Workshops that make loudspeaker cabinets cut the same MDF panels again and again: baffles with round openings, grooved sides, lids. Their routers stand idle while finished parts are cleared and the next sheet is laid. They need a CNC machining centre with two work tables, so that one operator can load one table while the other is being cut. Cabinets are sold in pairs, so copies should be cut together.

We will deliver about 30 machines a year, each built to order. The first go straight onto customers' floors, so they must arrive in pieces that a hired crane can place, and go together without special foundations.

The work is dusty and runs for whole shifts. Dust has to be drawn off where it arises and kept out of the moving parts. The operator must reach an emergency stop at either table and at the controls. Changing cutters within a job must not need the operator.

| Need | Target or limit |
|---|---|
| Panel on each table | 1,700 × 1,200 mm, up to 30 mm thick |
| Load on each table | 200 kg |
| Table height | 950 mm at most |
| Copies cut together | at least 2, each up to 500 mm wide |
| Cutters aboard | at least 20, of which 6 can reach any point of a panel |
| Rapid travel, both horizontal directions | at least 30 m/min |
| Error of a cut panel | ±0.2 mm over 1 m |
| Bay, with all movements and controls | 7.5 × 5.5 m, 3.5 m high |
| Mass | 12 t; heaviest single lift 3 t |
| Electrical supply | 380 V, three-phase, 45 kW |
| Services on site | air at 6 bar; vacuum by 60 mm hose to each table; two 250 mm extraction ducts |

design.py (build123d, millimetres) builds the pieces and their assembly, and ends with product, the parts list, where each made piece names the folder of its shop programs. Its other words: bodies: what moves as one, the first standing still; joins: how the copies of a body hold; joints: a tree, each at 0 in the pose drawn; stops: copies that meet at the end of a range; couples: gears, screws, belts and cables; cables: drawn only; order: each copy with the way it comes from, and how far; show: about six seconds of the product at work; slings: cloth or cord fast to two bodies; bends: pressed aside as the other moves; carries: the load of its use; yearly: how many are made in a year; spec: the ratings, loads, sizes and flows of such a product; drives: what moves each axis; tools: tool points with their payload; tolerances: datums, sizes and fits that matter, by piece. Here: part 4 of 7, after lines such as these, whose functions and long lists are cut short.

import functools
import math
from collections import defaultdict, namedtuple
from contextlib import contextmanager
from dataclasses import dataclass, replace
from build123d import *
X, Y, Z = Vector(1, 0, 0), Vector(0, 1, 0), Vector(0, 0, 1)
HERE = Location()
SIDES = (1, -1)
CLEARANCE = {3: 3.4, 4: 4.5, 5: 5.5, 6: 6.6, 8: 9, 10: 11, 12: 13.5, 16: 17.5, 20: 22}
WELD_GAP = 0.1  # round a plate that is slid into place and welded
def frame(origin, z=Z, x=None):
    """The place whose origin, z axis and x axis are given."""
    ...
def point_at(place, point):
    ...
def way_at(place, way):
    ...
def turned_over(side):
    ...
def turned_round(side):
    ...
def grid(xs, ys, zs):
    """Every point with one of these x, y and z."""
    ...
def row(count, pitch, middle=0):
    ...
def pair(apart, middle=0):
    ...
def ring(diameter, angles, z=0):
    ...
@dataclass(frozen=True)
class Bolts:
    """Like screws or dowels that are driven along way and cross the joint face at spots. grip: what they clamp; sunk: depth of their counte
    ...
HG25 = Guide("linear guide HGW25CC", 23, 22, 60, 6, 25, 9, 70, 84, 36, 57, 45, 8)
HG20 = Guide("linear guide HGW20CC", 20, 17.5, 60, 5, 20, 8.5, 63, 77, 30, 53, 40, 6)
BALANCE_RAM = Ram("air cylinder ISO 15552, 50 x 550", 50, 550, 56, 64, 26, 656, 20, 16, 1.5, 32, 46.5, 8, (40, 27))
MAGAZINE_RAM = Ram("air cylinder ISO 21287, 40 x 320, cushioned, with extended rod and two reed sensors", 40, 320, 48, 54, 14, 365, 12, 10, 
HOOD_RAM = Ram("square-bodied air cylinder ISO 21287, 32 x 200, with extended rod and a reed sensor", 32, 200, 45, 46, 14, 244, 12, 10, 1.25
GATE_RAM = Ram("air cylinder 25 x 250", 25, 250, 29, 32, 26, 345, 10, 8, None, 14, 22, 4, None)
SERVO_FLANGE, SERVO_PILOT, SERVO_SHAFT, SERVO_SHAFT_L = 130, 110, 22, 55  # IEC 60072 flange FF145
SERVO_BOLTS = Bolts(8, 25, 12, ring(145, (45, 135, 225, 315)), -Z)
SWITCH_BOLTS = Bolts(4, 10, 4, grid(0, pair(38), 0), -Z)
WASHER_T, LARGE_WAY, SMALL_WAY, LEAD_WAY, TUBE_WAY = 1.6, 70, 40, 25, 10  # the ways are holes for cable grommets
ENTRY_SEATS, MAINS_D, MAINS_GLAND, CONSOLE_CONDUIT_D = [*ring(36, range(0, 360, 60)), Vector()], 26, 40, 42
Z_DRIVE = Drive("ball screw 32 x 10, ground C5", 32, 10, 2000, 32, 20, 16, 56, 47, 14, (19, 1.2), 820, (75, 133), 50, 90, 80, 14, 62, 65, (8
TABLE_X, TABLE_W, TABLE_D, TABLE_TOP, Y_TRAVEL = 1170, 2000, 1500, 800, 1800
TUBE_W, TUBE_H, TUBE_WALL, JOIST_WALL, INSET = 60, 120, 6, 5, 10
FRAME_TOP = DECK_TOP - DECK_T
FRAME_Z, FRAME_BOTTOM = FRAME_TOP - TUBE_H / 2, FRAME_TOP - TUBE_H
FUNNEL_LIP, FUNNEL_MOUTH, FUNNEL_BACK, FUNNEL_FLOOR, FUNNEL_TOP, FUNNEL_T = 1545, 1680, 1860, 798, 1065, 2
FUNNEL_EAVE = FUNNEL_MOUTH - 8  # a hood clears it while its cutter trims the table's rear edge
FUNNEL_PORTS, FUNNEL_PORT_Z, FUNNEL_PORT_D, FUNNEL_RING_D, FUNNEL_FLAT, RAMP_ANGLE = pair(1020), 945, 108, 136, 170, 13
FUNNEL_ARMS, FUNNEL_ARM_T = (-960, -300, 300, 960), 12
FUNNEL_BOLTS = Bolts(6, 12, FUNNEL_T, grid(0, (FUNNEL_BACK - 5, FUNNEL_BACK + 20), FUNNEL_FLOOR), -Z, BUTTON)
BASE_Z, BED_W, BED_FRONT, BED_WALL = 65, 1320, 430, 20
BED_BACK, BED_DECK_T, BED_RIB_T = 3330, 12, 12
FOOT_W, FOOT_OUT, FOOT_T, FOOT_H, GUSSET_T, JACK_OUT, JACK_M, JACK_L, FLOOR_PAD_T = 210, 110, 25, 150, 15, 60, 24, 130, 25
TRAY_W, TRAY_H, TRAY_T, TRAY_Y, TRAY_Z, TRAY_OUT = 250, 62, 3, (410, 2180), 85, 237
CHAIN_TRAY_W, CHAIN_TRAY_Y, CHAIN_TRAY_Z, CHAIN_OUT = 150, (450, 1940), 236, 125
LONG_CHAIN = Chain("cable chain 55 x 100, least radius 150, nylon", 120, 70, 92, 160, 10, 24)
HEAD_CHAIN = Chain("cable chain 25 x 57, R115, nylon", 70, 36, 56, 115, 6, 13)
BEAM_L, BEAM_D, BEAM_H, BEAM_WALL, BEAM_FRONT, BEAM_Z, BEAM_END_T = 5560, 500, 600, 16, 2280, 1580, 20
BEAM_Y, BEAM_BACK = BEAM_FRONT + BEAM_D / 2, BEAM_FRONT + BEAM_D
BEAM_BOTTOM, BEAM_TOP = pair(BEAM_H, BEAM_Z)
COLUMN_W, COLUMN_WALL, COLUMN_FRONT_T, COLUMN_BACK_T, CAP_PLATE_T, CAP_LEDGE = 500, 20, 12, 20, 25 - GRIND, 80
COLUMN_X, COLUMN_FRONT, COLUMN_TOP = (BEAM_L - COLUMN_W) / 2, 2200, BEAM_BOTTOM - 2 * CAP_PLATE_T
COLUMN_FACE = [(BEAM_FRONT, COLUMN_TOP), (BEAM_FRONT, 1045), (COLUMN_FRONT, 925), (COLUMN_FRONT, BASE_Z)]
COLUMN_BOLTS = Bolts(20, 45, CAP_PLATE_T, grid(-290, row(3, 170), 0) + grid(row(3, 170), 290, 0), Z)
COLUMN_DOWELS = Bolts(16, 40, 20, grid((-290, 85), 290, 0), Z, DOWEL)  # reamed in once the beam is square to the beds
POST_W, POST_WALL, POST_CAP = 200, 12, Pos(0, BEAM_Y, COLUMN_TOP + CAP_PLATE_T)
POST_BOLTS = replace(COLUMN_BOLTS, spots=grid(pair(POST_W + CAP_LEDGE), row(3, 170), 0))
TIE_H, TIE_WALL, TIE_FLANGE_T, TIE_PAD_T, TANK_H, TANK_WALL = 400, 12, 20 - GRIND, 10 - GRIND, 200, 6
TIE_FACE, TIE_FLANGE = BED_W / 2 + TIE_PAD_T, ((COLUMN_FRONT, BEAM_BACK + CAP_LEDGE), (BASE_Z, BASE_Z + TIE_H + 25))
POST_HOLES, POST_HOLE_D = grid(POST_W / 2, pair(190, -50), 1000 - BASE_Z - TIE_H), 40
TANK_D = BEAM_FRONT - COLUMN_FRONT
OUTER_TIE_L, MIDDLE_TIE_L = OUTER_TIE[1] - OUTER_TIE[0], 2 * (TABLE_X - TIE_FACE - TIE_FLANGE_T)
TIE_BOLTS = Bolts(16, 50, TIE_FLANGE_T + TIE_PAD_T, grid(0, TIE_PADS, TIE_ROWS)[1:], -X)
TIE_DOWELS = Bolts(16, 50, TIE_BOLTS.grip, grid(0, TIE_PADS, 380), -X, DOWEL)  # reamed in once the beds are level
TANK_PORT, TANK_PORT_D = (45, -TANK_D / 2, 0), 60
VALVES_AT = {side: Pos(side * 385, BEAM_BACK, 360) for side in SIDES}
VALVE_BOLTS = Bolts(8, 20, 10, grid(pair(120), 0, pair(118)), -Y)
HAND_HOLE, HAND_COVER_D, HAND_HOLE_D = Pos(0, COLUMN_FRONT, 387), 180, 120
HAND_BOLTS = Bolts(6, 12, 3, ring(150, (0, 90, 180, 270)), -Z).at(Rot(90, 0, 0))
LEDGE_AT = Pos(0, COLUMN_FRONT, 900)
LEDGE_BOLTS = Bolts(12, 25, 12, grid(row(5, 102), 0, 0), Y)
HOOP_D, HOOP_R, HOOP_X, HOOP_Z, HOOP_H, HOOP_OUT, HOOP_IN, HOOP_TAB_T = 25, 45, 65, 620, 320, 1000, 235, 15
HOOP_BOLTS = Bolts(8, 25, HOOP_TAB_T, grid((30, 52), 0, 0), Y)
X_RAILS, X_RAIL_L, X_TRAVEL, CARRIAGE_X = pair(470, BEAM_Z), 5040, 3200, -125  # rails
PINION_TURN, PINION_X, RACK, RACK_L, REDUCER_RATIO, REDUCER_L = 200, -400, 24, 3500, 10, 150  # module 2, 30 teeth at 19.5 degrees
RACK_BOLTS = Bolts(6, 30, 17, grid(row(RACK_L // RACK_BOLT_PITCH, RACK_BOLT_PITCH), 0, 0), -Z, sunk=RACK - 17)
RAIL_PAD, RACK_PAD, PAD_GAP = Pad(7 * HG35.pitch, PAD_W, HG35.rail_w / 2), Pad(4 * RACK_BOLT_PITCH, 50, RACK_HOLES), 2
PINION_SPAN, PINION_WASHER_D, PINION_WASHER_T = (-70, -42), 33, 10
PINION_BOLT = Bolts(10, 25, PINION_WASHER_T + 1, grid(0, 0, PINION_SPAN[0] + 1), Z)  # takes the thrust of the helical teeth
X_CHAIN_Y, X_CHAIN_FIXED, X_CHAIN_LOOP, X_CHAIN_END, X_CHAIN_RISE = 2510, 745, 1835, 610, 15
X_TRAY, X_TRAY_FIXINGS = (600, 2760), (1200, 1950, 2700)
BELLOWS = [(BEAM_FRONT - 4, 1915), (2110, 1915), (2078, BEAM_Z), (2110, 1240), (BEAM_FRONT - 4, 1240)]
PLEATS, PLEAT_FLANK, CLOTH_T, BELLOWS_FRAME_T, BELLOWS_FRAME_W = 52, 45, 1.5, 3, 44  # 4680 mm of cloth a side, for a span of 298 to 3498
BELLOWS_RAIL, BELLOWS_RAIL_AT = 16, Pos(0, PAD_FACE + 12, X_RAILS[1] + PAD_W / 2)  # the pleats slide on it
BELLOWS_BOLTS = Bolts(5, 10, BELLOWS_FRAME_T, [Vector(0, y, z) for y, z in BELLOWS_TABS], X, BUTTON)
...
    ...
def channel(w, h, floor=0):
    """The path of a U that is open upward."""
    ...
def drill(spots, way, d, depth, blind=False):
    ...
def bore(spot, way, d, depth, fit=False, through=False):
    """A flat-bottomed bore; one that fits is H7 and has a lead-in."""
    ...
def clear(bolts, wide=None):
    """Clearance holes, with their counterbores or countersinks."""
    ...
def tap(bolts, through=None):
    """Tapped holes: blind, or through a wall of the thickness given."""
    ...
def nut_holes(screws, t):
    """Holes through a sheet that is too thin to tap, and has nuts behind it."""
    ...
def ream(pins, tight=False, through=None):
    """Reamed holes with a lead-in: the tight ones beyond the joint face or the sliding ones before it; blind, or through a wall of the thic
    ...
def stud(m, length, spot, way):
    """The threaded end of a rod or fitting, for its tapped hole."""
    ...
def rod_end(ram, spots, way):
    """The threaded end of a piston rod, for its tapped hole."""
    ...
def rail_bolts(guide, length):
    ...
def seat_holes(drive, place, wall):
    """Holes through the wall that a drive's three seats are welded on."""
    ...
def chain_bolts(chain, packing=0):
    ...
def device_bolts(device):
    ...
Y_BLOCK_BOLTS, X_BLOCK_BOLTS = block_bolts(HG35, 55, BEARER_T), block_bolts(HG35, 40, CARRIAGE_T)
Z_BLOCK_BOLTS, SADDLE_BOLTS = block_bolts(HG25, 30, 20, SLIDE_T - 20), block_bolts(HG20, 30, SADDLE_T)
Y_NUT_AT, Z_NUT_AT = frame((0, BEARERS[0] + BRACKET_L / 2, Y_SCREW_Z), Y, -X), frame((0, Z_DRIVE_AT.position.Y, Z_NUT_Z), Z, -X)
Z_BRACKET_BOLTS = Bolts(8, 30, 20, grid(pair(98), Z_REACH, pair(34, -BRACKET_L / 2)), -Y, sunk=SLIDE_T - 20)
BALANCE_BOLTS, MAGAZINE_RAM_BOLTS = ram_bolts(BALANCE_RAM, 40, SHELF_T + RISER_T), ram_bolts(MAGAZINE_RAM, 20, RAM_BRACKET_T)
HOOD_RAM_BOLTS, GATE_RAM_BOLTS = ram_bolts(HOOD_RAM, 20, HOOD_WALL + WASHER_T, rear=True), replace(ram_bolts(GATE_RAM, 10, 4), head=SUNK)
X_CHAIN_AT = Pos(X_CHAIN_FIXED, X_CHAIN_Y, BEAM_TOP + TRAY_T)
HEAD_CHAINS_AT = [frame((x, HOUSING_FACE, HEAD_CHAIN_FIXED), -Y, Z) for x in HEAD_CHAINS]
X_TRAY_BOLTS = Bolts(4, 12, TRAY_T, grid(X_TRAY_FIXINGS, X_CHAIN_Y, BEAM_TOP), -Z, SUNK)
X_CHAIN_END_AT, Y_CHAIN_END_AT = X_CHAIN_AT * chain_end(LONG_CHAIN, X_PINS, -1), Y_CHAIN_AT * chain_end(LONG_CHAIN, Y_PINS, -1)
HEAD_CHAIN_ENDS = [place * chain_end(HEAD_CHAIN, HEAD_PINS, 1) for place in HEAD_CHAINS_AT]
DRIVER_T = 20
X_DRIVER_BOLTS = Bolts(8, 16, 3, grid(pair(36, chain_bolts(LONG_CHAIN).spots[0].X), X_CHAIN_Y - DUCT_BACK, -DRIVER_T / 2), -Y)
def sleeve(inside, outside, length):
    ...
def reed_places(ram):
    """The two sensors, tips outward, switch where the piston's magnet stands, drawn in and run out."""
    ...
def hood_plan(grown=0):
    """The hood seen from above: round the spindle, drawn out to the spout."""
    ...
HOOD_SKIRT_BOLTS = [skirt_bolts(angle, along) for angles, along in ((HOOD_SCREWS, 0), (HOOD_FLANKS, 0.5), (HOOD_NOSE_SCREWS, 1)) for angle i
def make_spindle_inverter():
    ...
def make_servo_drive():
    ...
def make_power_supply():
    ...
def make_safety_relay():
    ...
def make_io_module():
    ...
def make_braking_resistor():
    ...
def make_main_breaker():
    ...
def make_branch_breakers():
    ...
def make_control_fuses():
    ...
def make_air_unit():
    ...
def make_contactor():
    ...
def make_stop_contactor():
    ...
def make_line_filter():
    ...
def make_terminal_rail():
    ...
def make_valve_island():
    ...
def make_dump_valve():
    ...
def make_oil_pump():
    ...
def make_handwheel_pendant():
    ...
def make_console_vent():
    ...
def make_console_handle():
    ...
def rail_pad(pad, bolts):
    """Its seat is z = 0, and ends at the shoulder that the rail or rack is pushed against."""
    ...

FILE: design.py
@made("Funnel arm")
def make_funnel_arm():
    root, tip = TABLE_D - INSET, FUNNEL_BACK + 35
    with BuildPart() as part:
        prism("x", FUNNEL_ARM_T, outline((root, FRAME_BOTTOM + 10), (root + 60, FRAME_BOTTOM + 10), (tip, FUNNEL_FLOOR - 35), (tip, FUNNEL_FLOOR), (FUNNEL_LIP, FUNNEL_FLOOR), (root + 15, FRAME_TOP - 10), (root, FRAME_TOP - 10)))
        tap(FUNNEL_BOLTS)
    return part.part


def funnel_plan():
    """The wall seen from above: two mouths, each narrowing to a port."""
    half = [(20, FUNNEL_MOUTH), *((x, FUNNEL_BACK) for x in pair(FUNNEL_FLAT, FUNNEL_PORTS[1])), (TABLE_W / 2 - 20, FUNNEL_MOUTH), (TABLE_W / 2, FUNNEL_MOUTH)]
    return [(-x, y) for x, y in half[::-1]] + half


@made("Funnel floor", SHEET)
def make_funnel_floor():
    with BuildPart() as part:
        block(TABLE_W, (FUNNEL_LIP, FUNNEL_BACK + 35), (FUNNEL_FLOOR, FUNNEL_FLOOR + FUNNEL_T))
        clear(FUNNEL_BOLTS.at(*(Pos(x, 0, 0) for x in FUNNEL_ARMS)))
    return part.part


@made("Funnel wall", SHEET)
def make_funnel_wall():
    with BuildPart() as part:
        folded("z", (FUNNEL_FLOOR + FUNNEL_T, FUNNEL_TOP - FUNNEL_T), FUNNEL_T, funnel_plan())
        prism("y", (FUNNEL_BACK, FUNNEL_BACK + FUNNEL_T), circles(FUNNEL_PORT_D - 4, *grid(FUNNEL_PORTS, FUNNEL_PORT_Z, 0)), CUT)
    return part.part


@made("Funnel roof", SHEET)
def make_funnel_roof():
    edge = beside(funnel_plan(), FUNNEL_T)
    with BuildPart() as part:
        prism("z", (-FUNNEL_T, 0), outline(*edge, (TABLE_W / 2, FUNNEL_EAVE), (-TABLE_W / 2, FUNNEL_EAVE)))
    return part.part


def funnel_slope(lip):
    """A sheet that slants from its lip to the wall."""
    edge = [(x, (y - lip - WELD_GAP) / math.cos(math.radians(RAMP_ANGLE)), *radius) for x, y, *radius in sheet_faces(funnel_plan(), FUNNEL_T)[0]]
    with BuildPart() as part:
        prism("z", (0, FUNNEL_T), outline(*edge, (TABLE_W / 2, 0), (-TABLE_W / 2, 0)))
    return part.part


@made("Funnel ramp", SHEET)
def make_funnel_ramp():
    return funnel_slope(FUNNEL_LIP)


@made("Funnel ceiling", SHEET)
def make_funnel_ceiling():
    return funnel_slope(FUNNEL_EAVE)


@made("Funnel ring", SHEET)
def make_funnel_ring():
    with BuildPart() as part:
        prism("z", (0, 3), circles(FUNNEL_RING_D))
        prism("z", (0, 3), circles(FUNNEL_PORT_D - 4), CUT)
    return part.part


@made("Funnel port")
def make_funnel_port():
    return sleeve(FUNNEL_PORT_D - 4, FUNNEL_PORT_D, 90)


# ================================================================ gantry
def hoop_places(side):
    """Where the two ends of a yellow frame meet its column."""
    return [Pos(side * HOOP_X, COLUMN_FRONT, z) * turned_over(side) for z in pair(HOOP_H, HOOP_Z)]


def hand_hole(side):
    return Pos(-30 * side, 0, 0) * HAND_HOLE


def column_front(side):
    with BuildPart() as part:
        folded("x", COLUMN_W, COLUMN_FRONT_T, COLUMN_FACE)
        prism("y", (COLUMN_FRONT, COLUMN_FRONT + COLUMN_FRONT_T), circles(HAND_HOLE_D, (hand_hole(side).position.X, HAND_HOLE.position.Z)), CUT)
        for bolts in (HAND_BOLTS.at(hand_hole(side)), LEDGE_BOLTS.at(LEDGE_AT), HOOP_BOLTS.at(*hoop_places(side))):
            tap(bolts, through=COLUMN_FRONT_T)
    return part.part


@made("Right column front")
def make_right_column_front():
    return column_front(1)


@made("Left column front")
def make_left_column_front():
    return column_front(-1)


@made("Column side")
def make_column_side():
    back = BEAM_BACK - COLUMN_BACK_T
    with BuildPart() as part:
        prism("x", COLUMN_WALL, outline(*sheet_faces(COLUMN_FACE, COLUMN_FRONT_T)[1], (back, BASE_Z), (back, COLUMN_TOP)))
    return part.part


@made("Column back")
def make_column_back():
    with BuildPart() as part:
        block(COLUMN_W, (-COLUMN_BACK_T, 0), (BASE_Z, COLUMN_TOP))
    return part.part


@made("Column rib")
def make_column_rib():
    with BuildPart() as part:
        block(COLUMN_W - 2 * COLUMN_WALL, (COLUMN_FRONT + COLUMN_FRONT_T + 1 - BEAM_Y, BEAM_D / 2 - COLUMN_BACK_T), (0, BED_RIB_T))
        prism("z", (0, BED_RIB_T), oblongs(240, 300, 70), CUT)
    return part.part


COLUMN_CAP_PLAN = ((-COLUMN_W / 2 - CAP_LEDGE, COLUMN_W / 2), (-BEAM_D / 2, BEAM_D / 2 + CAP_LEDGE))


@made("Column cap")
def make_column_cap():
    with BuildPart() as part:
        block(*COLUMN_CAP_PLAN, (-CAP_PLATE_T, 0))
        clear(COLUMN_BOLTS)
        ream(COLUMN_DOWELS, through=CAP_PLATE_T)
    return part.part


@made("Beam foot")
def make_beam_foot():
    with BuildPart() as part:
        block(*COLUMN_CAP_PLAN, (0, CAP_PLATE_T))
        tap(COLUMN_BOLTS, through=CAP_PLATE_T)
        ream(COLUMN_DOWELS, tight=True, through=CAP_PLATE_T)
    return part.part


@made("Middle column cap")
def make_middle_column_cap():
    with BuildPart() as part:
        block(POST_W + 2 * CAP_LEDGE, BEAM_D, (-CAP_PLATE_T, 0))
        clear(POST_BOLTS)
    return part.part


@made("Middle beam foot")
def make_middle_beam_foot():
    with BuildPart() as part:
        block(POST_W + 2 * CAP_LEDGE, BEAM_D, (0, CAP_PLATE_T))
        tap(POST_BOLTS, through=CAP_PLATE_T)
    return part.part


@made("Cap gusset")
def make_cap_gusset():
    with BuildPart() as part:
        prism("y", GUSSET_T, outline((0, 0), (-CAP_LEDGE + 5, 0), (-CAP_LEDGE + 5, -6), (-6, -CAP_LEDGE), (0, -CAP_LEDGE)))
    return part.part


@made("Middle column")
def make_middle_column():
    with BuildPart() as part:
        hollow("z", (0, COLUMN_TOP - BASE_Z - TIE_H), POST_W, BEAM_D - 50, POST_WALL)
        drill(POST_HOLES, -X, POST_HOLE_D, POST_WALL)
    return part.part


@made("Outer tie")
def make_outer_tie():
    with BuildPart() as part:
        hollow("x", OUTER_TIE_L, BEAM_D, TIE_H, TIE_WALL)
    return part.part


@made("Middle tie")
def make_middle_tie():
    with BuildPart() as part:
        hollow("x", MIDDLE_TIE_L, BEAM_D, TIE_H, TIE_WALL)
        tap(VALVE_BOLTS.at(*VALVES_AT.values()).at(Pos(0, -BEAM_Y, -BASE_Z - TIE_H / 2)), through=TIE_WALL)
    return part.part


@made("Outer tank")
def make_outer_tank():
    with BuildPart() as part:
        hollow("x", OUTER_TIE_L, TANK_D, TANK_H, TANK_WALL)
        drill([Vector(TANK_PORT)], Y, TANK_PORT_D, TANK_WALL)
    return part.part


@made("Tie flange")
def make_tie_flange():
    with BuildPart() as part:
        block(TIE_FLANGE_T, *TIE_FLANGE)
        clear(TIE_BOLTS.at(Pos(-TIE_FLANGE_T / 2, 0, 0)))
        ream(TIE_DOWELS.at(Pos(-TIE_FLANGE_T / 2, 0, 0)), through=TIE_FLANGE_T)
    return part.part


@made("Hand hole cover", SHEET)
def make_hand_hole_cover():
    with BuildPart() as part:
        prism("y", (-HAND_BOLTS.grip, 0), circles(HAND_COVER_D))
        clear(HAND_BOLTS)
    return part.part


@made("Column ledge")
def make_column_ledge():
    with BuildPart() as part:
        block(COLUMN_W - 30, (-LEDGE_BOLTS.grip, 0), 28)
        clear(LEDGE_BOLTS)
    return part.part


HOOP_PATH = [(0, -HOOP_TAB_T, 0), (0, -HOOP_OUT, 0), (-HOOP_IN, -HOOP_OUT, 0)]
HOOP_STRUTS = [Pos(x, y, (HOOP_D - HOOP_H) / 2) for x, y in ((0, 220 - HOOP_OUT), (HOOP_D / 2 - HOOP_IN, -HOOP_OUT))]


@made("Guard hoop", finish=YELLOW)
def make_guard_hoop():
    with BuildPart() as part:
        with BuildLine():
            FilletPolyline(*HOOP_PATH, radius=HOOP_R)
        with BuildSketch(Plane(HOOP_PATH[0], z_dir=-Y)):
            Circle(HOOP_D / 2)
        sweep()
    return part.part


@made("Hoop strut", finish=YELLOW)
def make_hoop_strut():
    return sleeve(14, 20, HOOP_H - HOOP_D)


@made("Hoop tab", finish=YELLOW)
def make_hoop_tab():
    with BuildPart() as part:
        prism("y", (-HOOP_TAB_T, 0), oblongs(88, 40, 6, (24, 0)))
        clear(HOOP_BOLTS)
    return part.part


BEAM_DEVICES = {"air unit": make_air_unit, "table pump": make_oil_pump}


@made("Beam")
def make_beam():
    own = Pos(0, -BEAM_Y, -BEAM_Z)
    devices = [device_bolts(DEVICES[kind]).at(Pos(DEVICES[kind].spots[0] + Y * BEAM_BACK)) for kind in BEAM_DEVICES]
    with BuildPart() as part:
        hollow("x", BEAM_L, BEAM_D, BEAM_H, BEAM_WALL)
        for bolts in (SWITCH_BOLTS.at(*X_SWITCHES), X_TRAY_BOLTS, chain_bolts(LONG_CHAIN, TRAY_T).at(X_CHAIN_AT), *devices, BEAM_EARTH):
            tap(bolts.at(own), through=BEAM_WALL)
        for way, depth in ((Y, 0), (-Y, BEAM_D)):
            drill([point_at(own, spot + Y * depth) for spot in X_LEAD_WAYS], way, LEAD_WAY, BEAM_WALL)
    return part.part


@made("Beam rib")
def make_beam_rib():
    with BuildPart() as part:
        prism("x", 20, oblongs(BEAM_D - 2 * (BEAM_WALL + WELD_GAP), BEAM_H - 2 * (BEAM_WALL + WELD_GAP), 30))
        prism("x", 20, oblongs(150, 110, 55, *grid(pair(210), row(3, 170), 0)), CUT)
    return part.part


def cheek_outline():
    """The bellows' ridged section, a little larger, from the top of its front edge to the bottom."""
    return [(BELLOWS[1][0] - 4, CARRIAGE_Z[1], 8), (BELLOWS[2][0] - 6, BEAM_Z), (BELLOWS[3][0] - 4, CARRIAGE_Z[0], 8)]


@made("Beam end")
def make_beam_end():
    with BuildPart() as part:
        prism("x", BEAM_END_T, outline(*cheek_outline(), (BEAM_FRONT - 2, CARRIAGE_Z[0]), (BEAM_FRONT - 2, BEAM_BOTTOM), (BEAM_BACK, BEAM_BOTTOM), (BEAM_BACK, BEAM_TOP), (BEAM_FRONT, CARRIAGE_Z[1])))
        tap(BELLOWS_BOLTS.at(Pos(-BEAM_END_T / 2, 0, 0)), through=BEAM_END_T)
    return part.part


@made("Rack pad")
def make_rack_pad():
    return rail_pad(RACK_PAD, replace(RACK_BOLTS, spots=[spot for spot in RACK_BOLTS.spots if abs(spot.X) < RACK_PAD.pitch / 2]))


@made("Buffer post")
def make_buffer_post():
    """Stands on the beam over a rib"""
    with BuildPart() as part:
        block((-X_BUFFER_D / 2, BEAM_FRONT - X_BUFFER_Y), X_BUFFER_D, (-X_BUFFER_D, 0))
        tap(stud(*X_BUFFER_STUD, (0, 0, 0), -Z))
    return part.part


@made("Bellows rail")
def make_bellows_rail():
    with BuildPart() as part:
        block(BEAM_L - 2 * WELD_GAP, BELLOWS_RAIL, (0, BELLOWS_RAIL))
    return part.part


@made("X chain tray", SHEET)
def make_x_chain_tray():
    own = Pos(0, -X_CHAIN_Y, -BEAM_TOP)
    with BuildPart() as part:
        folded("x", X_TRAY, TRAY_T, channel(CHAIN_TRAY_W, 42))
        clear(X_TRAY_BOLTS.at(own))
        clear(chain_bolts(LONG_CHAIN, TRAY_T).at(own * X_CHAIN_AT))
    return part.part


@made("Bellows frame", SHEET, BLACK)
def make_bellows_frame():
    back = BELLOWS[0][0]
    with BuildPart() as part:
        prism("x", BELLOWS_FRAME_T, outline((back, CARRIAGE_Z[1]), *cheek_outline(), (back, CARRIAGE_Z[0]), *beside(BELLOWS, BELLOWS_FRAME_W)[::-1]))
        clear(BELLOWS_BOLTS.at(Pos(BELLOWS_FRAME_T / 2, 0, 0)))
    return part.part


# ================================================================ carriage
MIDDLE_MAGAZINE = Pos(0, SPINDLE_Y - PARKED, ARM_Z) * Rot(0, 0, -90)
OTHER_ARM = Rot(180, 0, 0)

@made("Carriage plate")
def make_carriage_plate():
    span = (CARRIAGE_FACE, CARRIAGE_BACK)
    with BuildPart() as part:
        block(CARRIAGE_W, span, CARRIAGE_Z)
        prism("y", span, circles(SERVO_PILOT + 2, (PINION_X, BEAM_Z)), CUT)  # room to set the pinion's mesh
        clear(X_BLOCK_BOLTS.at(*X_BLOCKS))
        tap(SERVO_BOLTS.at(REDUCER_AT), through=CARRIAGE_T)
        for cover in COVERS:
            tap(COVER_BOLTS.at(cover))
        tap(CLEAT_BOLTS.at(*(Pos(p) for p in grid(HEADS, CARRIAGE_FACE, CLEATS))), through=CARRIAGE_T)
        ream(CLEAT_DOWEL.at(*(Pos(p) for p in grid(HEADS, CARRIAGE_FACE, CLEATS[::2]))), tight=True)
        tap(OILER_BOLTS.at(CARRIAGE_OILER))
        tap(ARM_BOLTS.at(*(MIDDLE_MAGAZINE * turn * Pos(MIDDLE_ARM_ROOT, 0, 0) for turn in (HERE, OTHER_ARM))), through=CARRIAGE_T)
    return part.part


@made("Carriage cheek")
def make_carriage_cheek():
    back, low, high = BELLOWS[0][0], *pair(580, BEAM_Z)
    with BuildPart() as part:
        prism("x", CHEEK_T, outline((back, CARRIAGE_Z[1]), *cheek_outline(), (back, CARRIAGE_Z[0]), (back, low), (CARRIAGE_BACK + 4, low), (CARRIAGE_BACK + 4, high), (back, high)))
        prism("x", CHEEK_T, oblongs(X_BUFFER_D + 10, X_BUFFER_D + 10, 10, (X_BUFFER_Y, X_BUFFER_Z)))  # meets the buffer
        tap(BELLOWS_BOLTS.at(Pos(-CHEEK_T / 2, 0, 0)), through=CHEEK_T)
    return part.part


@made("Pinion washer", C45, BLACKENED)
def make_pinion_washer():
    """Bridges the pinion's bore and clamps it to the shaft's shoulder"""
    with BuildPart() as part:
        prism("z", (0, PINION_WASHER_T), circles(PINION_WASHER_D))
        clear(replace(PINION_BOLT, grip=PINION_WASHER_T, spots=[Vector()], way=-Z))
    return part.part


@made("Carriage cover", SHEET)
def make_carriage_cover():
    """Keeps chips and fingers from rails, rack and pinion, above and below the carriage"""
    back = BELLOWS[0][0] - COVER_BOLTS.grip
    with BuildPart() as part:
        folded("x", CARRIAGE_W - 2, COVER_BOLTS.grip, [(CARRIAGE_FACE, 0), (back, 0), (back, -COVER_DROP)])
        prism("z", (0, COVER_BOLTS.grip), circles(TUBE_WAY, OIL_WAY), CUT)
        clear(COVER_BOLTS)
    return part.part


PANEL_HALF = HEADS[2] + HOUSING_W / 2
PANEL_BACK = HOUSING_BACK + PANEL_T
PANEL_HOLES = grid([HEADS[0] + 190, HEADS[1] + 190, HEADS[2] - 190], 2600, 0)  # cable ways
PANEL_DEVICES = {"valves": make_valve_island, "dump valve": make_dump_valve, "oil pump": make_oil_pump}
DUCT_WINDOW, DUCT_SLOT = (X_CHAIN_END - CARRIAGE_X - 230, sum(DUCT_Z) / 2), (DEVICES["valves"].spots[0].X, PANEL_BACK + 50)


@made("Back panel")
def make_back_panel():
    span = (HOUSING_BACK, PANEL_BACK)
    with BuildPart() as part:
        prism("y", span, outline((-PANEL_HALF, PANEL_Z[0]), (-HOUSING_W / 2, PANEL_Z[0], 20), (-HOUSING_W / 2, PANEL_LOW), (PANEL_HALF, PANEL_LOW), (PANEL_HALF, PANEL_Z[1]), (-PANEL_HALF, PANEL_Z[1])))
        prism("y", span, circles(LARGE_WAY, *PANEL_HOLES), CUT)
        clear(PANEL_BOLTS.at(*(Pos(x, 0, 0) for x in HEADS)))
        tap(CARRIAGE_EARTH, through=PANEL_T)
        for device in map(DEVICES.get, PANEL_DEVICES):
            tap(device_bolts(device).at(Pos(device.spots[0] + Y * PANEL_BACK)), through=PANEL_T)
    return part.part


@made("Cable duct", SHEET)
def make_cable_duct():
    with BuildPart() as part:
        folded("x", 2 * PANEL_HALF - 6, 3, [(PANEL_BACK, DUCT_Z[0]), (DUCT_BACK, DUCT_Z[0]), (DUCT_BACK, DUCT_Z[1])])
        prism("y", (DUCT_BACK - 3, DUCT_BACK), oblongs(180, 110, 30, DUCT_WINDOW), CUT)
        prism("y", (DUCT_BACK - 3, DUCT_BACK), circles(20, *((x + spot.X, spot.Z) for x in HEADS for spot in PANEL_BOLTS.spots[1::2])), CUT)  # for the driver
        prism("z", (DUCT_Z[0], DUCT_Z[0] + 3), oblongs(280, 50, 25, DUCT_SLOT), CUT)
        clear(X_DRIVER_BOLTS.at(Pos(-CARRIAGE_X, 0, 0) * X_CHAIN_END_AT))
    return part.part


@made("Cable duct end", SHEET)
def make_cable_duct_end():
    with BuildPart() as part:
        prism("x", 3, outline((PANEL_BACK, DUCT_Z[0]), (DUCT_BACK, DUCT_Z[0], 6), (DUCT_BACK, DUCT_Z[1]), (PANEL_BACK, DUCT_Z[1])))
    return part.part


@made("X chain driver")
def make_x_chain_driver():
    bolts = chain_bolts(LONG_CHAIN)
    with BuildPart() as part:
        block(pair(60, bolts.spots[0].X), (-LONG_CHAIN.width / 2, X_CHAIN_Y - DUCT_BACK), (-DRIVER_T, 0))
        tap(bolts)
        tap(X_DRIVER_BOLTS)
    return part.part


@made("Panel stiffener")
def make_panel_stiffener():
    """Takes the pull of the header's arms along the back panel's top edge"""
    with BuildPart() as part:
        block(2 * PANEL_HALF, (PANEL_BACK, PANEL_BACK + 60), (DUCT_Z[1], DUCT_Z[1] + PANEL_T))
    return part.part


@made("Header arm")
def make_header_arm():
    front = HEADER_Y[1] + HEADER_TAB_T
    with BuildPart() as part:
        prism("x", HEADER_ARM_T, outline((front, HEADER_Z[0] + 35), (HOUSING_BACK - 220, HEADER_Z[0] + 35), (HOUSING_BACK - 20, PANEL_Z[0] + 5), (HOUSING_BACK, PANEL_Z[0] + 5), (HOUSING_BACK, PANEL_Z[1]), (front, HEADER_Z[1] - 35)))
    return part.part


@made("Header tab")
def make_header_tab():
    with BuildPart() as part:
        block(90, (HEADER_Y[1], HEADER_Y[1] + HEADER_TAB_T), pair(220, HEADER_MID[1]))
        clear(HEADER_BOLTS)
    return part.part


GATE_LIDS = [Pos(x, HEADER_MID[0], HEADER_Z[1]) for x in GATES]
TROUGH_SCREWS = [READOUT_BOLTS.at(*READOUTS), SIGN_BOLTS.at(SIGN_AT)]
ROOF_SCREWS = [GATE_LID_BOLTS.at(*GATE_LIDS), LAMP_BOX_BOLTS.at(LAMP_BOX_AT), HEADER_BOLTS.at(*(Pos(x, 0, 0) for x in HEADER_ARMS))]


@made("Header trough", SHEET)
def make_header_trough():
    (front, back), floor, top = HEADER_Y, HEADER_Z[0], HEADER_Z[1] - HEADER_T
    with BuildPart() as part:
        folded("x", HEADER_L, HEADER_T, [(front, top), (front, floor), (back, floor)])
        prism("z", (floor, floor + HEADER_T), circles(SPOUT_D - 4, *grid(GATES, HEADER_MID[0], 0)), CUT)
        nut_holes(TROUGH_SCREWS, HEADER_T)
    return part.part


@made("Header roof", SHEET)
def make_header_roof():
    (front, back), (floor, top) = HEADER_Y, HEADER_Z
    with BuildPart() as part:
        folded("x", HEADER_L, HEADER_T, [(back, floor + HEADER_T), (back, top), (front, top)])
        prism("z", (top - HEADER_T, top), circles(GATE_D + 8, *grid(GATES, HEADER_MID[0], 0)), CUT)
        nut_holes(ROOF_SCREWS, HEADER_T)
    return part.part


@made("Header end", SHEET)
def make_header_end():
    with BuildPart() as part:
        prism("x", (0, HEADER_T), oblongs(HEADER_Y[1] - HEADER_Y[0], HEADER_Z[1] - HEADER_Z[0], 2))
        prism("x", (0, HEADER_T), circles(ELBOW_D - 2 * ELBOW_WALL - 2), CUT)
    return part.part


@made("Header spout")
def make_header_spout():
    return sleeve(SPOUT_D - 4, SPOUT_D, SPOUT_L)


@made("Gate lid")
def make_gate_lid():
    t = GATE_LID_BOLTS.grip
    with BuildPart() as part:
        prism("z", (0, t), circles(GATE_LID_D))
        prism("z", (0, t), circles(GATE_RAM.rod + 2), CUT)
        clear(GATE_LID_BOLTS)
        clear(GATE_RAM_BOLTS.at(frame((0, 0, t), -Z, X)))
    return part.part


@made("Gate disc", finish=BRIGHT)
def make_gate_disc():
    with BuildPart() as part:
        prism("z", (0, GATE_T), circles(GATE_D))
        tap(rod_end(GATE_RAM, grid(0, 0, GATE_T), -Z), through=GATE_T)
    return part.part


@made("Sign plate", "acrylic", "#23242a plastic")
def make_sign_plate():
    with BuildPart() as part:
        prism("y", (-SIGN[1], 0), oblongs(SIGN[0], SIGN[2], 24))
        clear(SIGN_BOLTS)
    return part.part


# ================================================================ heads
@made("Head housing")
def make_head_housing():
    with BuildPart() as part:
        hollow("z", HOUSING_Z, HOUSING_W, HOUSING_D, HOUSING_WALL, (0, HOUSING_FACE + HOUSING_D / 2))
        for bolts in (PANEL_BOLTS, SWITCH_BOLTS.at(*Z_SWITCHES), chain_bolts(HEAD_CHAIN).at(*HEAD_CHAINS_AT)):
            tap(bolts, through=HOUSING_WALL)
        seat_holes(Z_DRIVE, Z_DRIVE_AT, HOUSING_WALL)
    return part.part


def z_guide(x, z):
    return frame((x, RIB_FACE, z), -Y, Z)


@made("Rail rib")
def make_rail_rib():
    with BuildPart() as part:
        block(RIB_W, (RIB_FACE, HOUSING_FACE), (HOUSING_Z[0], SHELF_Z))
        tap(rail_bolts(HG25, Z_RAIL_L).at(z_guide(0, Z_RAIL_Z)))
        tap(ARM_BOLTS.at(Pos(RIB_W / 2, SPINDLE_Y, ARM_Z)), through=RIB_W)
        tap(HEAD_FOOT_BOLTS)
        drill(grid(RIB_W / 2, *SENSOR_WAY[1:]), -X, 12, RIB_W)
    return part.part


@made("Head cleat")
def make_head_cleat():
    with BuildPart() as part:
        block(CLEAT_L, (-CLEAT_T, 0), CLEAT_W)
        clear(CLEAT_BOLTS)
        ream(CLEAT_DOWEL)
    return part.part


def junction_plan():
    (inner, outer), (front, back) = JUNCTION_X, JUNCTION_Y
    return [(inner, front), (outer, front, JUNCTION_CORNER), (outer, back), (inner, back)]


@made("Head shelf")
def make_head_shelf():
    """Carries the balance cylinder on a tongue between the chains, and is the junction box's floor."""
    span, left, edge, tongue = (SHELF_Z, SHELF_Z + SHELF_T), Z_RAILS[0] - RIB_W / 2, BALANCE_Y - 10, BALANCE_RAM.cap / 2 + 3
    (inner, outer), (front, back), gap = JUNCTION_X, JUNCTION_Y, JUNCTION_T + 0.5
    with BuildPart() as part:
        prism("z", span, outline((left, HOUSING_FACE), (left, edge), (-tongue, edge), (-tongue, BALANCE_Y - tongue), (tongue, BALANCE_Y - tongue), (tongue, edge),
                                 (inner - 3, edge), (inner - 3, front + JUNCTION_T), (outer - JUNCTION_T, front + JUNCTION_T, JUNCTION_CORNER + 2),
                                 (outer - JUNCTION_T, back - gap, 4), (-left, back - gap), (-left, HOUSING_FACE)))
        prism("z", span, circles(Z_DRIVE.d + 26, (0, Z_DRIVE_AT.position.Y)), CUT)
        prism("z", span, circles(BALANCE_RAM.boss[0] + 1, (0, BALANCE_Y)), CUT)
        prism("z", span, circles(LEAD_WAY, SENSOR_WAY[:2]), CUT)
        clear(BALANCE_BOLTS.at(BALANCE_AT))
        for bolts in JUNCTION_BOLTS:
            tap(bolts)
    return part.part


@made("Balance riser", finish=BLACKENED)
def make_balance_riser():
    with BuildPart() as part:
        prism("z", (0, RISER_T), oblongs(BALANCE_RAM.cap + 4, BALANCE_RAM.cap + 4, 6))
        prism("z", (0, RISER_T), circles(BALANCE_RAM.boss[0] + 1), CUT)
        clear(BALANCE_BOLTS)
    return part.part


JUNCTION_INLET = (2005, 2410)


@made("Junction back")
def make_junction_back():
    span = (JUNCTION_X[0], JUNCTION_X[0] + JUNCTION_BACK_T)
    with BuildPart() as part:
        block(span, (JUNCTION_Y[0] + 3, JUNCTION_Y[1] - 3), (SHELF_Z + SHELF_T, JUNCTION_TOP - 3))
        prism("x", span, circles(SMALL_WAY, JUNCTION_INLET), CUT)
        tap(Bolts(3, 0, 0, PCB_HOLES, -Z).at(PCB_AT), through=JUNCTION_BACK_T)
        tap(device_bolts(DEVICES["node"]).at(NODE_AT), through=JUNCTION_BACK_T)
    return part.part


@made("Junction cover", SHEET)
def make_junction_cover():
    with BuildPart() as part:
        folded("z", (SHELF_Z - 4, JUNCTION_TOP - JUNCTION_T), JUNCTION_T, junction_plan())
        prism("x", (JUNCTION_X[1] - JUNCTION_T, JUNCTION_X[1]), circles(GLAND_D + 0.5, (GLAND_AT.position.Y, GLAND_AT.position.Z)), CUT)
        for bolts in JUNCTION_BOLTS:
            clear(bolts)
    return part.part


JUNCTION_LID_HOLE = (165, 1975)


@made("Junction lid", SHEET)
def make_junction_lid():
    with BuildPart() as part:
        prism("z", (-JUNCTION_T, 0), outline(*sheet_faces(junction_plan(), JUNCTION_T)[0]))
        prism("z", (-JUNCTION_T, 0), circles(SMALL_WAY, JUNCTION_LID_HOLE), CUT)
    return part.part


@made("Brake board", "FR4", "#1f6b3a plastic")
def make_brake_board():
    with BuildPart() as part:
        block(*PCB[:2], (0, PCB[2]))
        prism("z", (0, PCB[2]), circles(3.2, *PCB_HOLES), CUT)
        prism("z", (0, PCB[2]), circles(3, *PLUG_PEGS), CUT)
    return part.part


@made("Head foot")
def make_head_foot():
    """Ends flush with the rails, so that a 50 mm cutter in the magazine passes it."""
    with BuildPart() as part:
        block(300, (RIB_FACE - HG25.rail_h, HOUSING_BACK), (HOUSING_Z[0] - HEAD_FOOT_BOLTS.grip, HOUSING_Z[0]))
        clear(HEAD_FOOT_BOLTS.at(*(Pos(x, 0, 0) for x in Z_RAILS)))
    return part.part


Z_GUIDE_BLOCKS = [z_guide(x, z) for x in Z_RAILS for z in Z_BLOCKS]


@made("Slide plate", ALUMINIUM, ANODISED)
def make_slide_plate():
    with BuildPart() as part:
        block(SLIDE_W, (SLIDE_FACE, SLIDE_BACK), SLIDE_Z)
        clear(Z_BLOCK_BOLTS.at(*Z_GUIDE_BLOCKS))
        clear(Z_BRACKET_BOLTS.at(Z_NUT_AT))
        tap(SPINDLE_BOLTS)
        ream(MOUNT_DOWELS, tight=True)
        tap(OILER_BOLTS.at(SLIDE_OILER))
        tap(YOKE_BOLTS)
    return part.part


@made("Slide yoke", finish=BLACKENED)
def make_slide_yoke():
    """Joins the balance rod and the two chains to the slide."""
    front = HEAD_CHAIN_ENDS[0].position.Y
    with BuildPart() as part:
        block(230, (front, SLIDE_BACK), (SLIDE_Z[1], SLIDE_Z[1] + YOKE_T))
        clear(YOKE_BOLTS)
        tap(rod_end(BALANCE_RAM, grid(0, BALANCE_Y, SLIDE_Z[1] + YOKE_T), -Z), through=YOKE_T)
        tap(chain_bolts(HEAD_CHAIN).at(*HEAD_CHAIN_ENDS))
    return part.part


@made("Spindle mount", ALUMINIUM, ANODISED)
def make_spindle_mount():
    with BuildPart() as part:
        block(MOUNT_W, (SLIDE_FACE - MOUNT_T, SLIDE_FACE), (SLIDE_Z[0], MOUNT_TOP))
        clear(SPINDLE_BOLTS)
        ream(MOUNT_DOWELS)
        ream(SPINDLE_DOWELS, tight=True)
        tap(HOOD_YOKE_BOLTS)
    return part.part


@made("Hood yoke", finish=BLACKENED)
def make_hood_yoke():
    span = (MOUNT_TOP, MOUNT_TOP + HOOD_YOKE_BOLTS.grip)
    with BuildPart() as part:
        block(2 * HOOD_RAMS[1] + 44, (SPINDLE_Y + HOOD_RAM_Y - 22, SLIDE_FACE - 5), span)
        prism("z", span, oblongs(SPINDLE_W + 8, SPINDLE_W + 8, 10, (0, SPINDLE_Y)), CUT)
        clear(HOOD_YOKE_BOLTS)
        tap(rod_end(HOOD_RAM, grid(HOOD_RAMS, SPINDLE_Y + HOOD_RAM_Y, MOUNT_TOP), Z), through=HOOD_YOKE_BOLTS.grip)
    return part.part


HOOD_RAMS_AT = [Pos(x, HOOD_RAM_Y, HOOD_RAM.length) for x in HOOD_RAMS]
HOOD_SENSORS = [ram * Pos(0, 0, z) * turned_round(side) for ram, z, side in zip(HOOD_RAMS_AT, reed_places(HOOD_RAM), (-1, 1))]  # hood up, hood down


def dust_hood(turn):
    """The collar keeps it shut on the spindle's body when it is right down."""
    with BuildPart() as part:
        prism("z", (-HOOD_BAND, 0), hood_plan().moved(turn))
        prism("z", (-HOOD_BAND, -HOOD_WALL), hood_plan(-HOOD_WALL).moved(turn), CUT)
        prism("z", (0, HOOD_COLLAR), oblongs(SPINDLE_W + 9, SPINDLE_W + 9, 15))
        prism("z", (-HOOD_WALL, HOOD_COLLAR), oblongs(SPINDLE_W + 3, SPINDLE_W + 3, 12), CUT)
        prism("z", (-HOOD_WALL, 0), circles(SPOUT_D + 0.4, turn * Pos(0, HOOD_NOSE_Y)), CUT)
        clear(HOOD_RAM_BOLTS.at(*HOOD_RAMS_AT))
        for bolts in HOOD_SKIRT_BOLTS:
            clear(bolts.at(turn))
    return part.part


@made("Dust hood", "PA12", "#e6e3da plastic")
def make_dust_hood():
    return dust_hood(HERE)


@made("Middle dust hood", "PA12", "#e6e3da plastic")
def make_middle_dust_hood():
    return dust_hood(MIDDLE_HOOD_TURN)


@made("Hood spout", "PA12", "#e6e3da plastic")
def make_hood_spout():
    """For a 120 mm hose, like the header's spouts."""
    top, inside = (0, -HOOD_SPOUT_LEAN), SPOUT_D - 2 * HOOD_SPOUT_WALL
    with BuildPart() as part:
        for foot, d, mode in ((2 * HOOD_NOSE_R - 4, SPOUT_D, Mode.ADD), (inside, inside, CUT)):
            loft([circles(foot).face(), circles(d, top).face().moved(Pos(0, 0, HOOD_SPOUT_KNEE))], ruled=True, mode=mode)
            prism("z", (HOOD_SPOUT_KNEE, HOOD_SPOUT_H), circles(d, top), mode)
            prism("z", (-HOOD_WALL, 0), circles(d), mode)
    return part.part


# ================================================================ magazines
def magazine_guides(x):
    return [frame((x, ARM_FACE, z), -Y, X) for z in MAGAZINE_RAILS]


MAGAZINE_RAIL_BOLTS = rail_bolts(HG20, MAGAZINE_RAIL_L).at(*magazine_guides(-MAGAZINE_TRAVEL / 2))
ARM_SPAN = (ARM_FACE, ARM_FACE + ARM_T)


@made("Side arm")
def make_side_arm():
    with BuildPart() as part:
        block((SIDE_ARM_ROOT + ARM_T, SIDE_GUARD[2][0] - 8), ARM_SPAN, ARM_H)
        tap(MAGAZINE_RAIL_BOLTS, through=ARM_T)
        tap(SIDE_GUARD_BOLTS, through=ARM_T)
        tap(RIM_BOLTS)
        tap(replace(RIM_BOLTS.at(Pos(0, 0, -ARM_H)), way=Z))
    return part.part


@made("Middle arm")
def make_middle_arm():
    with BuildPart() as part:
        block((MIDDLE_ARM_ROOT + ARM_T, 60), ARM_SPAN, ARM_H)
        tap(MAGAZINE_RAIL_BOLTS, through=ARM_T)
    return part.part


@made("Guard arm")
def make_guard_arm():
    with BuildPart() as part:
        prism("y", ARM_SPAN, outline((MIDDLE_ARM_ROOT + ARM_T, -ARM_H / 2), (ARM_BOX_END, -80), (ARM_BOX_END, 80), (MIDDLE_ARM_ROOT + ARM_T, ARM_H / 2)))
    return part.part


@made("Arm foot")
def make_arm_foot():
    with BuildPart() as part:
        block((0, ARM_T), (ARM_FACE, ARM_FACE + ARM_FOOT_W), ARM_H)
        clear(ARM_BOLTS)
    return part.part


@made("Cylinder bracket")
def make_cylinder_bracket():
    with BuildPart() as part:
        block(RAM_BRACKET_T, (SADDLE_Y - 34, ARM_FACE), 70)
        prism("x", RAM_BRACKET_T, circles(MAGAZINE_RAM.rod + 6, (SADDLE_Y, 0)), CUT)
        clear(MAGAZINE_RAM_BOLTS.at(frame((RAM_BRACKET_T / 2, SADDLE_Y, 0), -X, Y)))
    return part.part


@made("Arm box")
def make_arm_box():
    with BuildPart() as part:
        hollow("x", (MIDDLE_ARM_ROOT + ARM_T, ARM_BOX_END), *ARM_BOX, (ARM_SPAN[1] + ARM_BOX[0] / 2, 0))
        tap(MIDDLE_GUARD_BOLTS, through=ARM_BOX[2])
    return part.part


@made("Saddle")
def make_saddle():
    with BuildPart() as part:
        block(SADDLE_W, pair(SADDLE_T, SADDLE_Y), SADDLE_Z)
        clear(SADDLE_BOLTS.at(*magazine_guides(0)))
        for side in SIDES:
            tap(rod_end(MAGAZINE_RAM, grid(side * SADDLE_W / 2, SADDLE_Y, 0), X * -side))
            tap(SADDLE_COVER_BOLTS.at(turned_over(side)))
    return part.part


@made("Saddle shelf")
def make_saddle_shelf():
    with BuildPart() as part:
        block(SADDLE_W - 2, (-54, SADDLE_BACK - SADDLE_T), (-SADDLE_SHELF_T, 0))
        prism("z", (-SADDLE_SHELF_T, 0), circles(60.5), CUT)
        tap(INDEXER_BOLTS, through=SADDLE_SHELF_T)
    return part.part


@made("Saddle web")
def make_saddle_web():
    back = SADDLE_BACK - SADDLE_T
    with BuildPart() as part:
        prism("x", 10, outline((60, 0), (back, 0), (back, 170), (back - 12, 170), (60, 12)))
    return part.part


@made("Saddle cover", SHEET)
def make_saddle_cover():
    # In two halves, as the brake can't fold so deep a U
    half = SADDLE_W / 2 + 2
    with BuildPart() as part:
        folded("z", 2 * SADDLE_Z[1], 2, [(0.5, -62), (half, -62, 28), (half, SADDLE_BACK - 1)])
        block(2 * half, (SADDLE_Y - 14, SADDLE_BACK), 28, CUT)
        clear(SADDLE_COVER_BOLTS)
    return part.part

@made("Carousel hub", C45, BLACKENED)
def make_carousel_hub():
    pilot, r, well = DISC_PILOT / 2 - 0.02, INDEXER_SHAFT / 2, HUB_WELL_D / 2
    with BuildPart() as part:
        turned((well, -8), (pilot - 0.5, -8), (pilot, -7.5), (pilot, 0), (44, 0), (44, 12), (HUB_D / 2, 12), (HUB_D / 2, HUB_L - 1), (HUB_D / 2 - 1, HUB_L),
               (r + 0.5, HUB_L), (r, HUB_L - 0.5), (r, HUB_SEAT), (well, HUB_SEAT))
        block((0, r + KEYWAY_DEPTH), INDEXER_KEY[0], (HUB_SEAT, HUB_L), CUT)
        tap(DISC_BOLTS, through=12)
    return part.part


@made("Hub washer", finish=BLACKENED)
def make_hub_washer():
    with BuildPart() as part:
        prism("z", (0, HUB_WASHER_T), circles(HUB_WELL_D - 1))
        drill(grid(0, 0, HUB_WASHER_T), -Z, CLEARANCE[HUB_SCREW.m], HUB_WASHER_T)
    return part.part


@made("Tool disc", ALUMINIUM, ANODISED)
def make_tool_disc():
    with BuildPart() as part:
        prism("z", (-DISC_T, 0), circles(DISC_D))
        prism("z", (-DISC_T, 0), circles(56, *ring(220, [(k + 0.5) * 360 / POCKETS for k in range(POCKETS)])), CUT)
        bore((0, 0, 0), -Z, DISC_PILOT, DISC_T, fit=True, through=True)
        clear(DISC_BOLTS)
        tap(FORK_BOLTS.at(*FORKS), through=DISC_T)
    return part.part


def side_pane(side):
    return frame((side * SIDE_WINDOW[0], SIDE_GUARD[0][1] + GUARD_T, SIDE_WINDOW[1]), Y, X)


def side_guard(side):
    outer, corner = SIDE_GUARD[2]
    with BuildPart() as part:
        folded("z", SIDE_GUARD_Z, GUARD_T, [(side * x, y) for x, y in SIDE_GUARD][::side])
        block(2 * outer, (corner + 25, 300), (SIDE_GUARD_Z[0], SIDE_GUARD_STEP), CUT)
        prism("y", pair(10, SIDE_GUARD[0][1]), oblongs(*WINDOW, (side * SIDE_WINDOW[0], SIDE_WINDOW[1])), CUT)
        prism("x", pair(10, side * outer), oblongs(MAGAZINE_RAM.cap + 8, MAGAZINE_RAM.cap + 8, 5, (SADDLE_Y, 0)), CUT)
        clear(SIDE_GUARD_BOLTS.at(turned_over(side)))
        clear(PANE_BOLTS.at(side_pane(side)))
    return part.part


@made("Right guard", SHEET)
def make_right_guard():
    return side_guard(1)


@made("Left guard", SHEET)
def make_left_guard():
    return side_guard(-1)


@made("Side guard rim")
def make_side_guard_rim():
    *outer, (lap, back) = sheet_faces(SIDE_GUARD, GUARD_T)[1]
    inner, tip = beside(SIDE_GUARD, GUARD_T + RIM_W)[:3], RIM_BOLTS.spots[0].X - 15
    tongue = [(lap - 2, back), (lap - 2, back + 8), (tip, back + 8), (tip, ARM_FACE - 25), (inner[-1][0], ARM_FACE - 25, 15)]
    with BuildPart() as part:
        prism("z", (ARM_H / 2, SIDE_GUARD_Z[1]), outline(*outer, *tongue, *inner[::-1]))
        clear(RIM_BOLTS)
    return part.part


MIDDLE_PANE = frame((MIDDLE_GUARD[2][0] - GUARD_T, 0, MIDDLE_WINDOW_Z), -X, Y)


@made("Middle guard", SHEET)
def make_middle_guard():
    with BuildPart() as part:
        folded("z", MIDDLE_GUARD_Z, GUARD_T, MIDDLE_GUARD)
        prism("x", pair(10, MIDDLE_GUARD[2][0]), oblongs(*WINDOW, (0, MIDDLE_WINDOW_Z)), CUT)
        clear(PANE_BOLTS.at(MIDDLE_PANE))
    return part.part


@made("Middle guard side", SHEET)
def make_middle_guard_side():
    front, outside = MIDDLE_GUARD[-1]
    with BuildPart() as part:
        block((MIDDLE_GUARD_BACK, front), (outside - GUARD_T, outside), (MIDDLE_GUARD_STEP, MIDDLE_GUARD_Z[1]))
        clear(MIDDLE_GUARD_BOLTS)
    return part.part


@made("Middle guard rim", SHEET)
def make_middle_guard_rim():
    (_, half), back = MIDDLE_GUARD[-1], MIDDLE_GUARD_BOLTS.spots[2].X
    path = [(back, -half), *MIDDLE_GUARD[1:-1], (back, half)]
    with BuildPart() as part:
        prism("z", (MIDDLE_GUARD_Z[1] - 3, MIDDLE_GUARD_Z[1]), outline(*sheet_faces(path, GUARD_T)[1], *beside(path, ARM_BOX[0])[::-1]))
    return part.part


@made("Guard pane", "PC", "clear")
def make_guard_pane():
    with BuildPart() as part:
        prism("z", (0, PANE_T), oblongs(WINDOW[0] + 2 * PANE_LAP, WINDOW[1] + 2 * PANE_LAP, 10))
        clear(PANE_BOLTS)
    return part.part


# ================================================================ cabinet
CABINET_DEVICES = {
    "inverter": make_spindle_inverter, "servo drive": make_servo_drive, "supply": make_power_supply, "safety relay": make_safety_relay,
    "io": make_io_module, "resistor": make_braking_resistor, "breaker": make_main_breaker, "contactor": make_contactor,
    "stop contactor": make_stop_contactor, "filter": make_line_filter, "fuses": make_control_fuses, "branches": make_branch_breakers, "terminals": make_terminal_rail,
}
CABINET_RAILS_AT = [Pos(-CABINET_SHIFT, 0, z) for z in CABINET_RAILS]
CABINET_SCREWS = [FAN_BOLTS.at(FAN_AT), FAN_BOLTS.at(OUTLET_AT), ISOLATOR_BOLTS.at(ISOLATOR_AT)]


@made("Cabinet rail")
def make_cabinet_rail():
    length, side, wall = CABINET_RAIL
    with BuildPart() as part:
        hollow("x", length, side, side, wall, (-side / 2, 0))
        tap(CABINET_BOLTS, through=wall)
    return part.part


@made("Cabinet shell", SHEET)
def make_cabinet_shell():
    w, d, h = CABINET
    left, right = (-w / 2, CABINET_T - w / 2), (w / 2 - CABINET_T, w / 2)
    with BuildPart() as part:
        folded("z", h, CABINET_T, channel(w, d))
        prism("x", left, circles(FAN_W - 26, (FAN_AT.position.Y, FAN_AT.position.Z)), CUT)
        prism("x", left, circles(60, (ISOLATOR_AT.position.Y, ISOLATOR_AT.position.Z)), CUT)
        prism("x", right, circles(FAN_W - 26, (OUTLET_AT.position.Y, OUTLET_AT.position.Z)), CUT)
        clear(CABINET_BOLTS.at(*CABINET_RAILS_AT))
        nut_holes(CABINET_SCREWS, CABINET_T)
        clear(SHELL_EARTH)
        drill([EARTH_BOLT.spots[0] - Y * MOUNTING_PLATE_T], -Y, 8, CABINET_T)
    return part.part


@made("Mounting plate", finish=BRIGHT)
def make_mounting_plate():
    with BuildPart() as part:
        block(MOUNTING_PLATE[0], (CABINET_T, MOUNTING_FACE), MOUNTING_PLATE[1])
        clear(CABINET_BOLTS.at(*CABINET_RAILS_AT))
        for kind in CABINET_DEVICES:
            tap(device_bolts(DEVICES[kind]).at(*(Pos(spot + Y * MOUNTING_FACE) for spot in DEVICES[kind].spots)), through=MOUNTING_PLATE_T)
        tap(EARTH_BOLT, through=MOUNTING_PLATE_T)
    return part.part


def cabinet_end(mains=False):
    with BuildPart() as part:
        prism("z", CABINET_T, outline(*sheet_faces(channel(*CABINET[:2]), CABINET_T)[0]))
        prism("z", CABINET_T, circles(LARGE_WAY, *grid(CABINET_HOLES, CABINET_HOLE_Y, 0)), CUT)
        if mains:
            prism("z", CABINET_T, circles(MAINS_GLAND + 0.5, (MAINS_X, CABINET_HOLE_Y)), CUT)
    return part.part


@made("Cabinet roof", SHEET)
def make_cabinet_roof():
    return cabinet_end()


@made("Cabinet floor", SHEET)
def make_cabinet_floor():
    return cabinet_end(mains=True)


@made("Cabinet door", SHEET)
def make_cabinet_door():
    half, face, edge = CABINET[0] / 2 + DOOR_LAP + DOOR_T, DOOR_INSIDE + DOOR_T, DOOR_INSIDE - DOOR_RIM
    with BuildPart() as part:
        folded("z", CABINET[2] + 2 * (CABINET_T + DOOR_LAP), DOOR_T, [(half, edge), (half, face), (-half, face), (-half, edge)])
        drill([latch.position for latch in LATCHES], -Y, LATCH_D + 0.5, DOOR_T)
        clear(DOOR_EARTH)
    return part.part


@made("Latch keeper")
def make_latch_keeper():
    with BuildPart() as part:
        block((-KEEPER[0], 0), (0, KEEPER[1]), KEEPER[2])
    return part.part


# ================================================================ console
def desk_face(k):
    """The middle of the desk's top (0), screen face (1) or panel face (2), with z outward."""
    a, b = (Vector(0, *corner) for corner in DESK[k : k + 2])
    return frame((a + b) / 2, (b - a).cross(X).normalized(), X)


def desk_side(side, place):
    """A place on the outside of one of the desk's sides."""
    return Plane.YZ.offset(side * CONSOLE_W / 2).location * place * turned_over(side)


DESK_SLOPE = math.degrees(math.atan2(DESK[5][1] - DESK[4][1], DESK[5][0] - DESK[4][0]))
PLINTH_FLOOR, PLINTH_TOP = PLINTH[0][1] + PLINTH_FLOOR_T, PLINTH[2][1]
CONSOLE_POST_L = DESK[4][1] + (CONSOLE_POST_Y - DESK[4][0]) * math.tan(math.radians(DESK_SLOPE)) - PLINTH_FLOOR
CONSOLE_DUCT, CONSOLE_DUCT_END = (70, 50, 3), 300
CONSOLE_DUCT_Z = PLINTH_TOP + CONSOLE_DUCT[1] / 2
CNC_AT = desk_face(1) * Pos(0, 0, DESK_T)
DESK_SCREWS = [TOWER_BOLTS.at(desk_face(0)), SCREEN_PANEL_BOLTS.at(desk_face(1)), PANEL_UNIT_BOLTS.at(desk_face(2))]
SIDE_FITTINGS = [(make_console_handle, HANDLE_AT, HANDLE_BOLTS, SIDES), (make_console_vent, VENT_AT, VENT_BOLTS, SIDES), (make_handwheel_pendant, PENDANT_AT, PENDANT_BOLTS, [1])]


@made("Desk top", SHEET)
def make_desk_top():
    with BuildPart() as part:
        folded("x", CONSOLE_W - 2 * DESK_T, DESK_T, DESK[:5])
        for k, window in ((1, SCREEN_WINDOW), (2, [side - PANEL_UNIT_LAP for side in OPERATOR_PANEL])):
            with BuildSketch(Plane(desk_face(k))):
                Rectangle(*window)
            extrude(amount=-DESK_T, mode=CUT)
        drill([desk_face(0).position], way_at(desk_face(0), -Z), 16, DESK_T)
        nut_holes(DESK_SCREWS, DESK_T)
    return part.part


@made("Screen panel", SHEET)
def make_screen_panel():
    with BuildPart() as part:
        prism("z", (-DESK_T, 0), oblongs(*SCREEN_PANEL, 4))
        block(*(side - PANEL_UNIT_LAP for side in CNC_UNIT), (-DESK_T, 0), CUT)
        clear(SCREEN_PANEL_BOLTS.at(Pos(0, 0, -DESK_T)))
        nut_holes([CNC_BOLTS], DESK_T)
    return part.part


@made("Desk pan", SHEET)
def make_desk_pan():
    front, knee, top = (Vector(*DESK[k]) for k in (4, 5, 0))
    start, end = (tuple(tip + (knee - tip).normalized() * (DESK_T + 0.3))[:2] for tip in (front, top))
    with BuildPart() as part:
        folded("x", CONSOLE_W - 2 * DESK_T, DESK_T, [start, DESK[5], end])
        drill([Vector(0, CONSOLE_POST_Y, PLINTH_FLOOR + CONSOLE_POST_L)], Z.rotate(Axis.X, DESK_SLOPE), 90, DESK_T)
    return part.part


@made("Desk side", SHEET)
def make_desk_side():
    outside = Plane.YZ.offset(DESK_T / 2).location
    with BuildPart() as part:
        prism("x", DESK_T, outline(*((y, z, 2 * DESK_T) for y, z in DESK)))
        prism("x", DESK_T, oblongs(100, 100, 8, VENT_AT), CUT)
        nut_holes([bolts.at(outside * place) for _, place, bolts, _ in SIDE_FITTINGS], DESK_T)
    return part.part


@made("Console post")
def make_console_post():
    with BuildPart() as part:
        pipe("z", (0, CONSOLE_POST_L + CONSOLE_POST_D), CONSOLE_POST_D, CONSOLE_POST_WALL)
        split(bisect_by=Plane((0, 0, CONSOLE_POST_L), z_dir=Z.rotate(Axis.X, DESK_SLOPE)), keep=Keep.BOTTOM)
        drill(grid(0, CONSOLE_POST_D / 2, CONSOLE_DUCT_Z - PLINTH_FLOOR), -Y, LEAD_WAY, 2 * CONSOLE_POST_WALL)
    return part.part


@made("Plinth", SHEET)
def make_plinth():
    with BuildPart() as part:
        folded("x", CONSOLE_W - 2 * PLINTH_T, PLINTH_T, PLINTH)
        prism("z", (PLINTH_TOP - PLINTH_T, PLINTH_TOP), circles(CONSOLE_POST_D + 2 * WELD_GAP, (0, CONSOLE_POST_Y)), CUT)
    return part.part
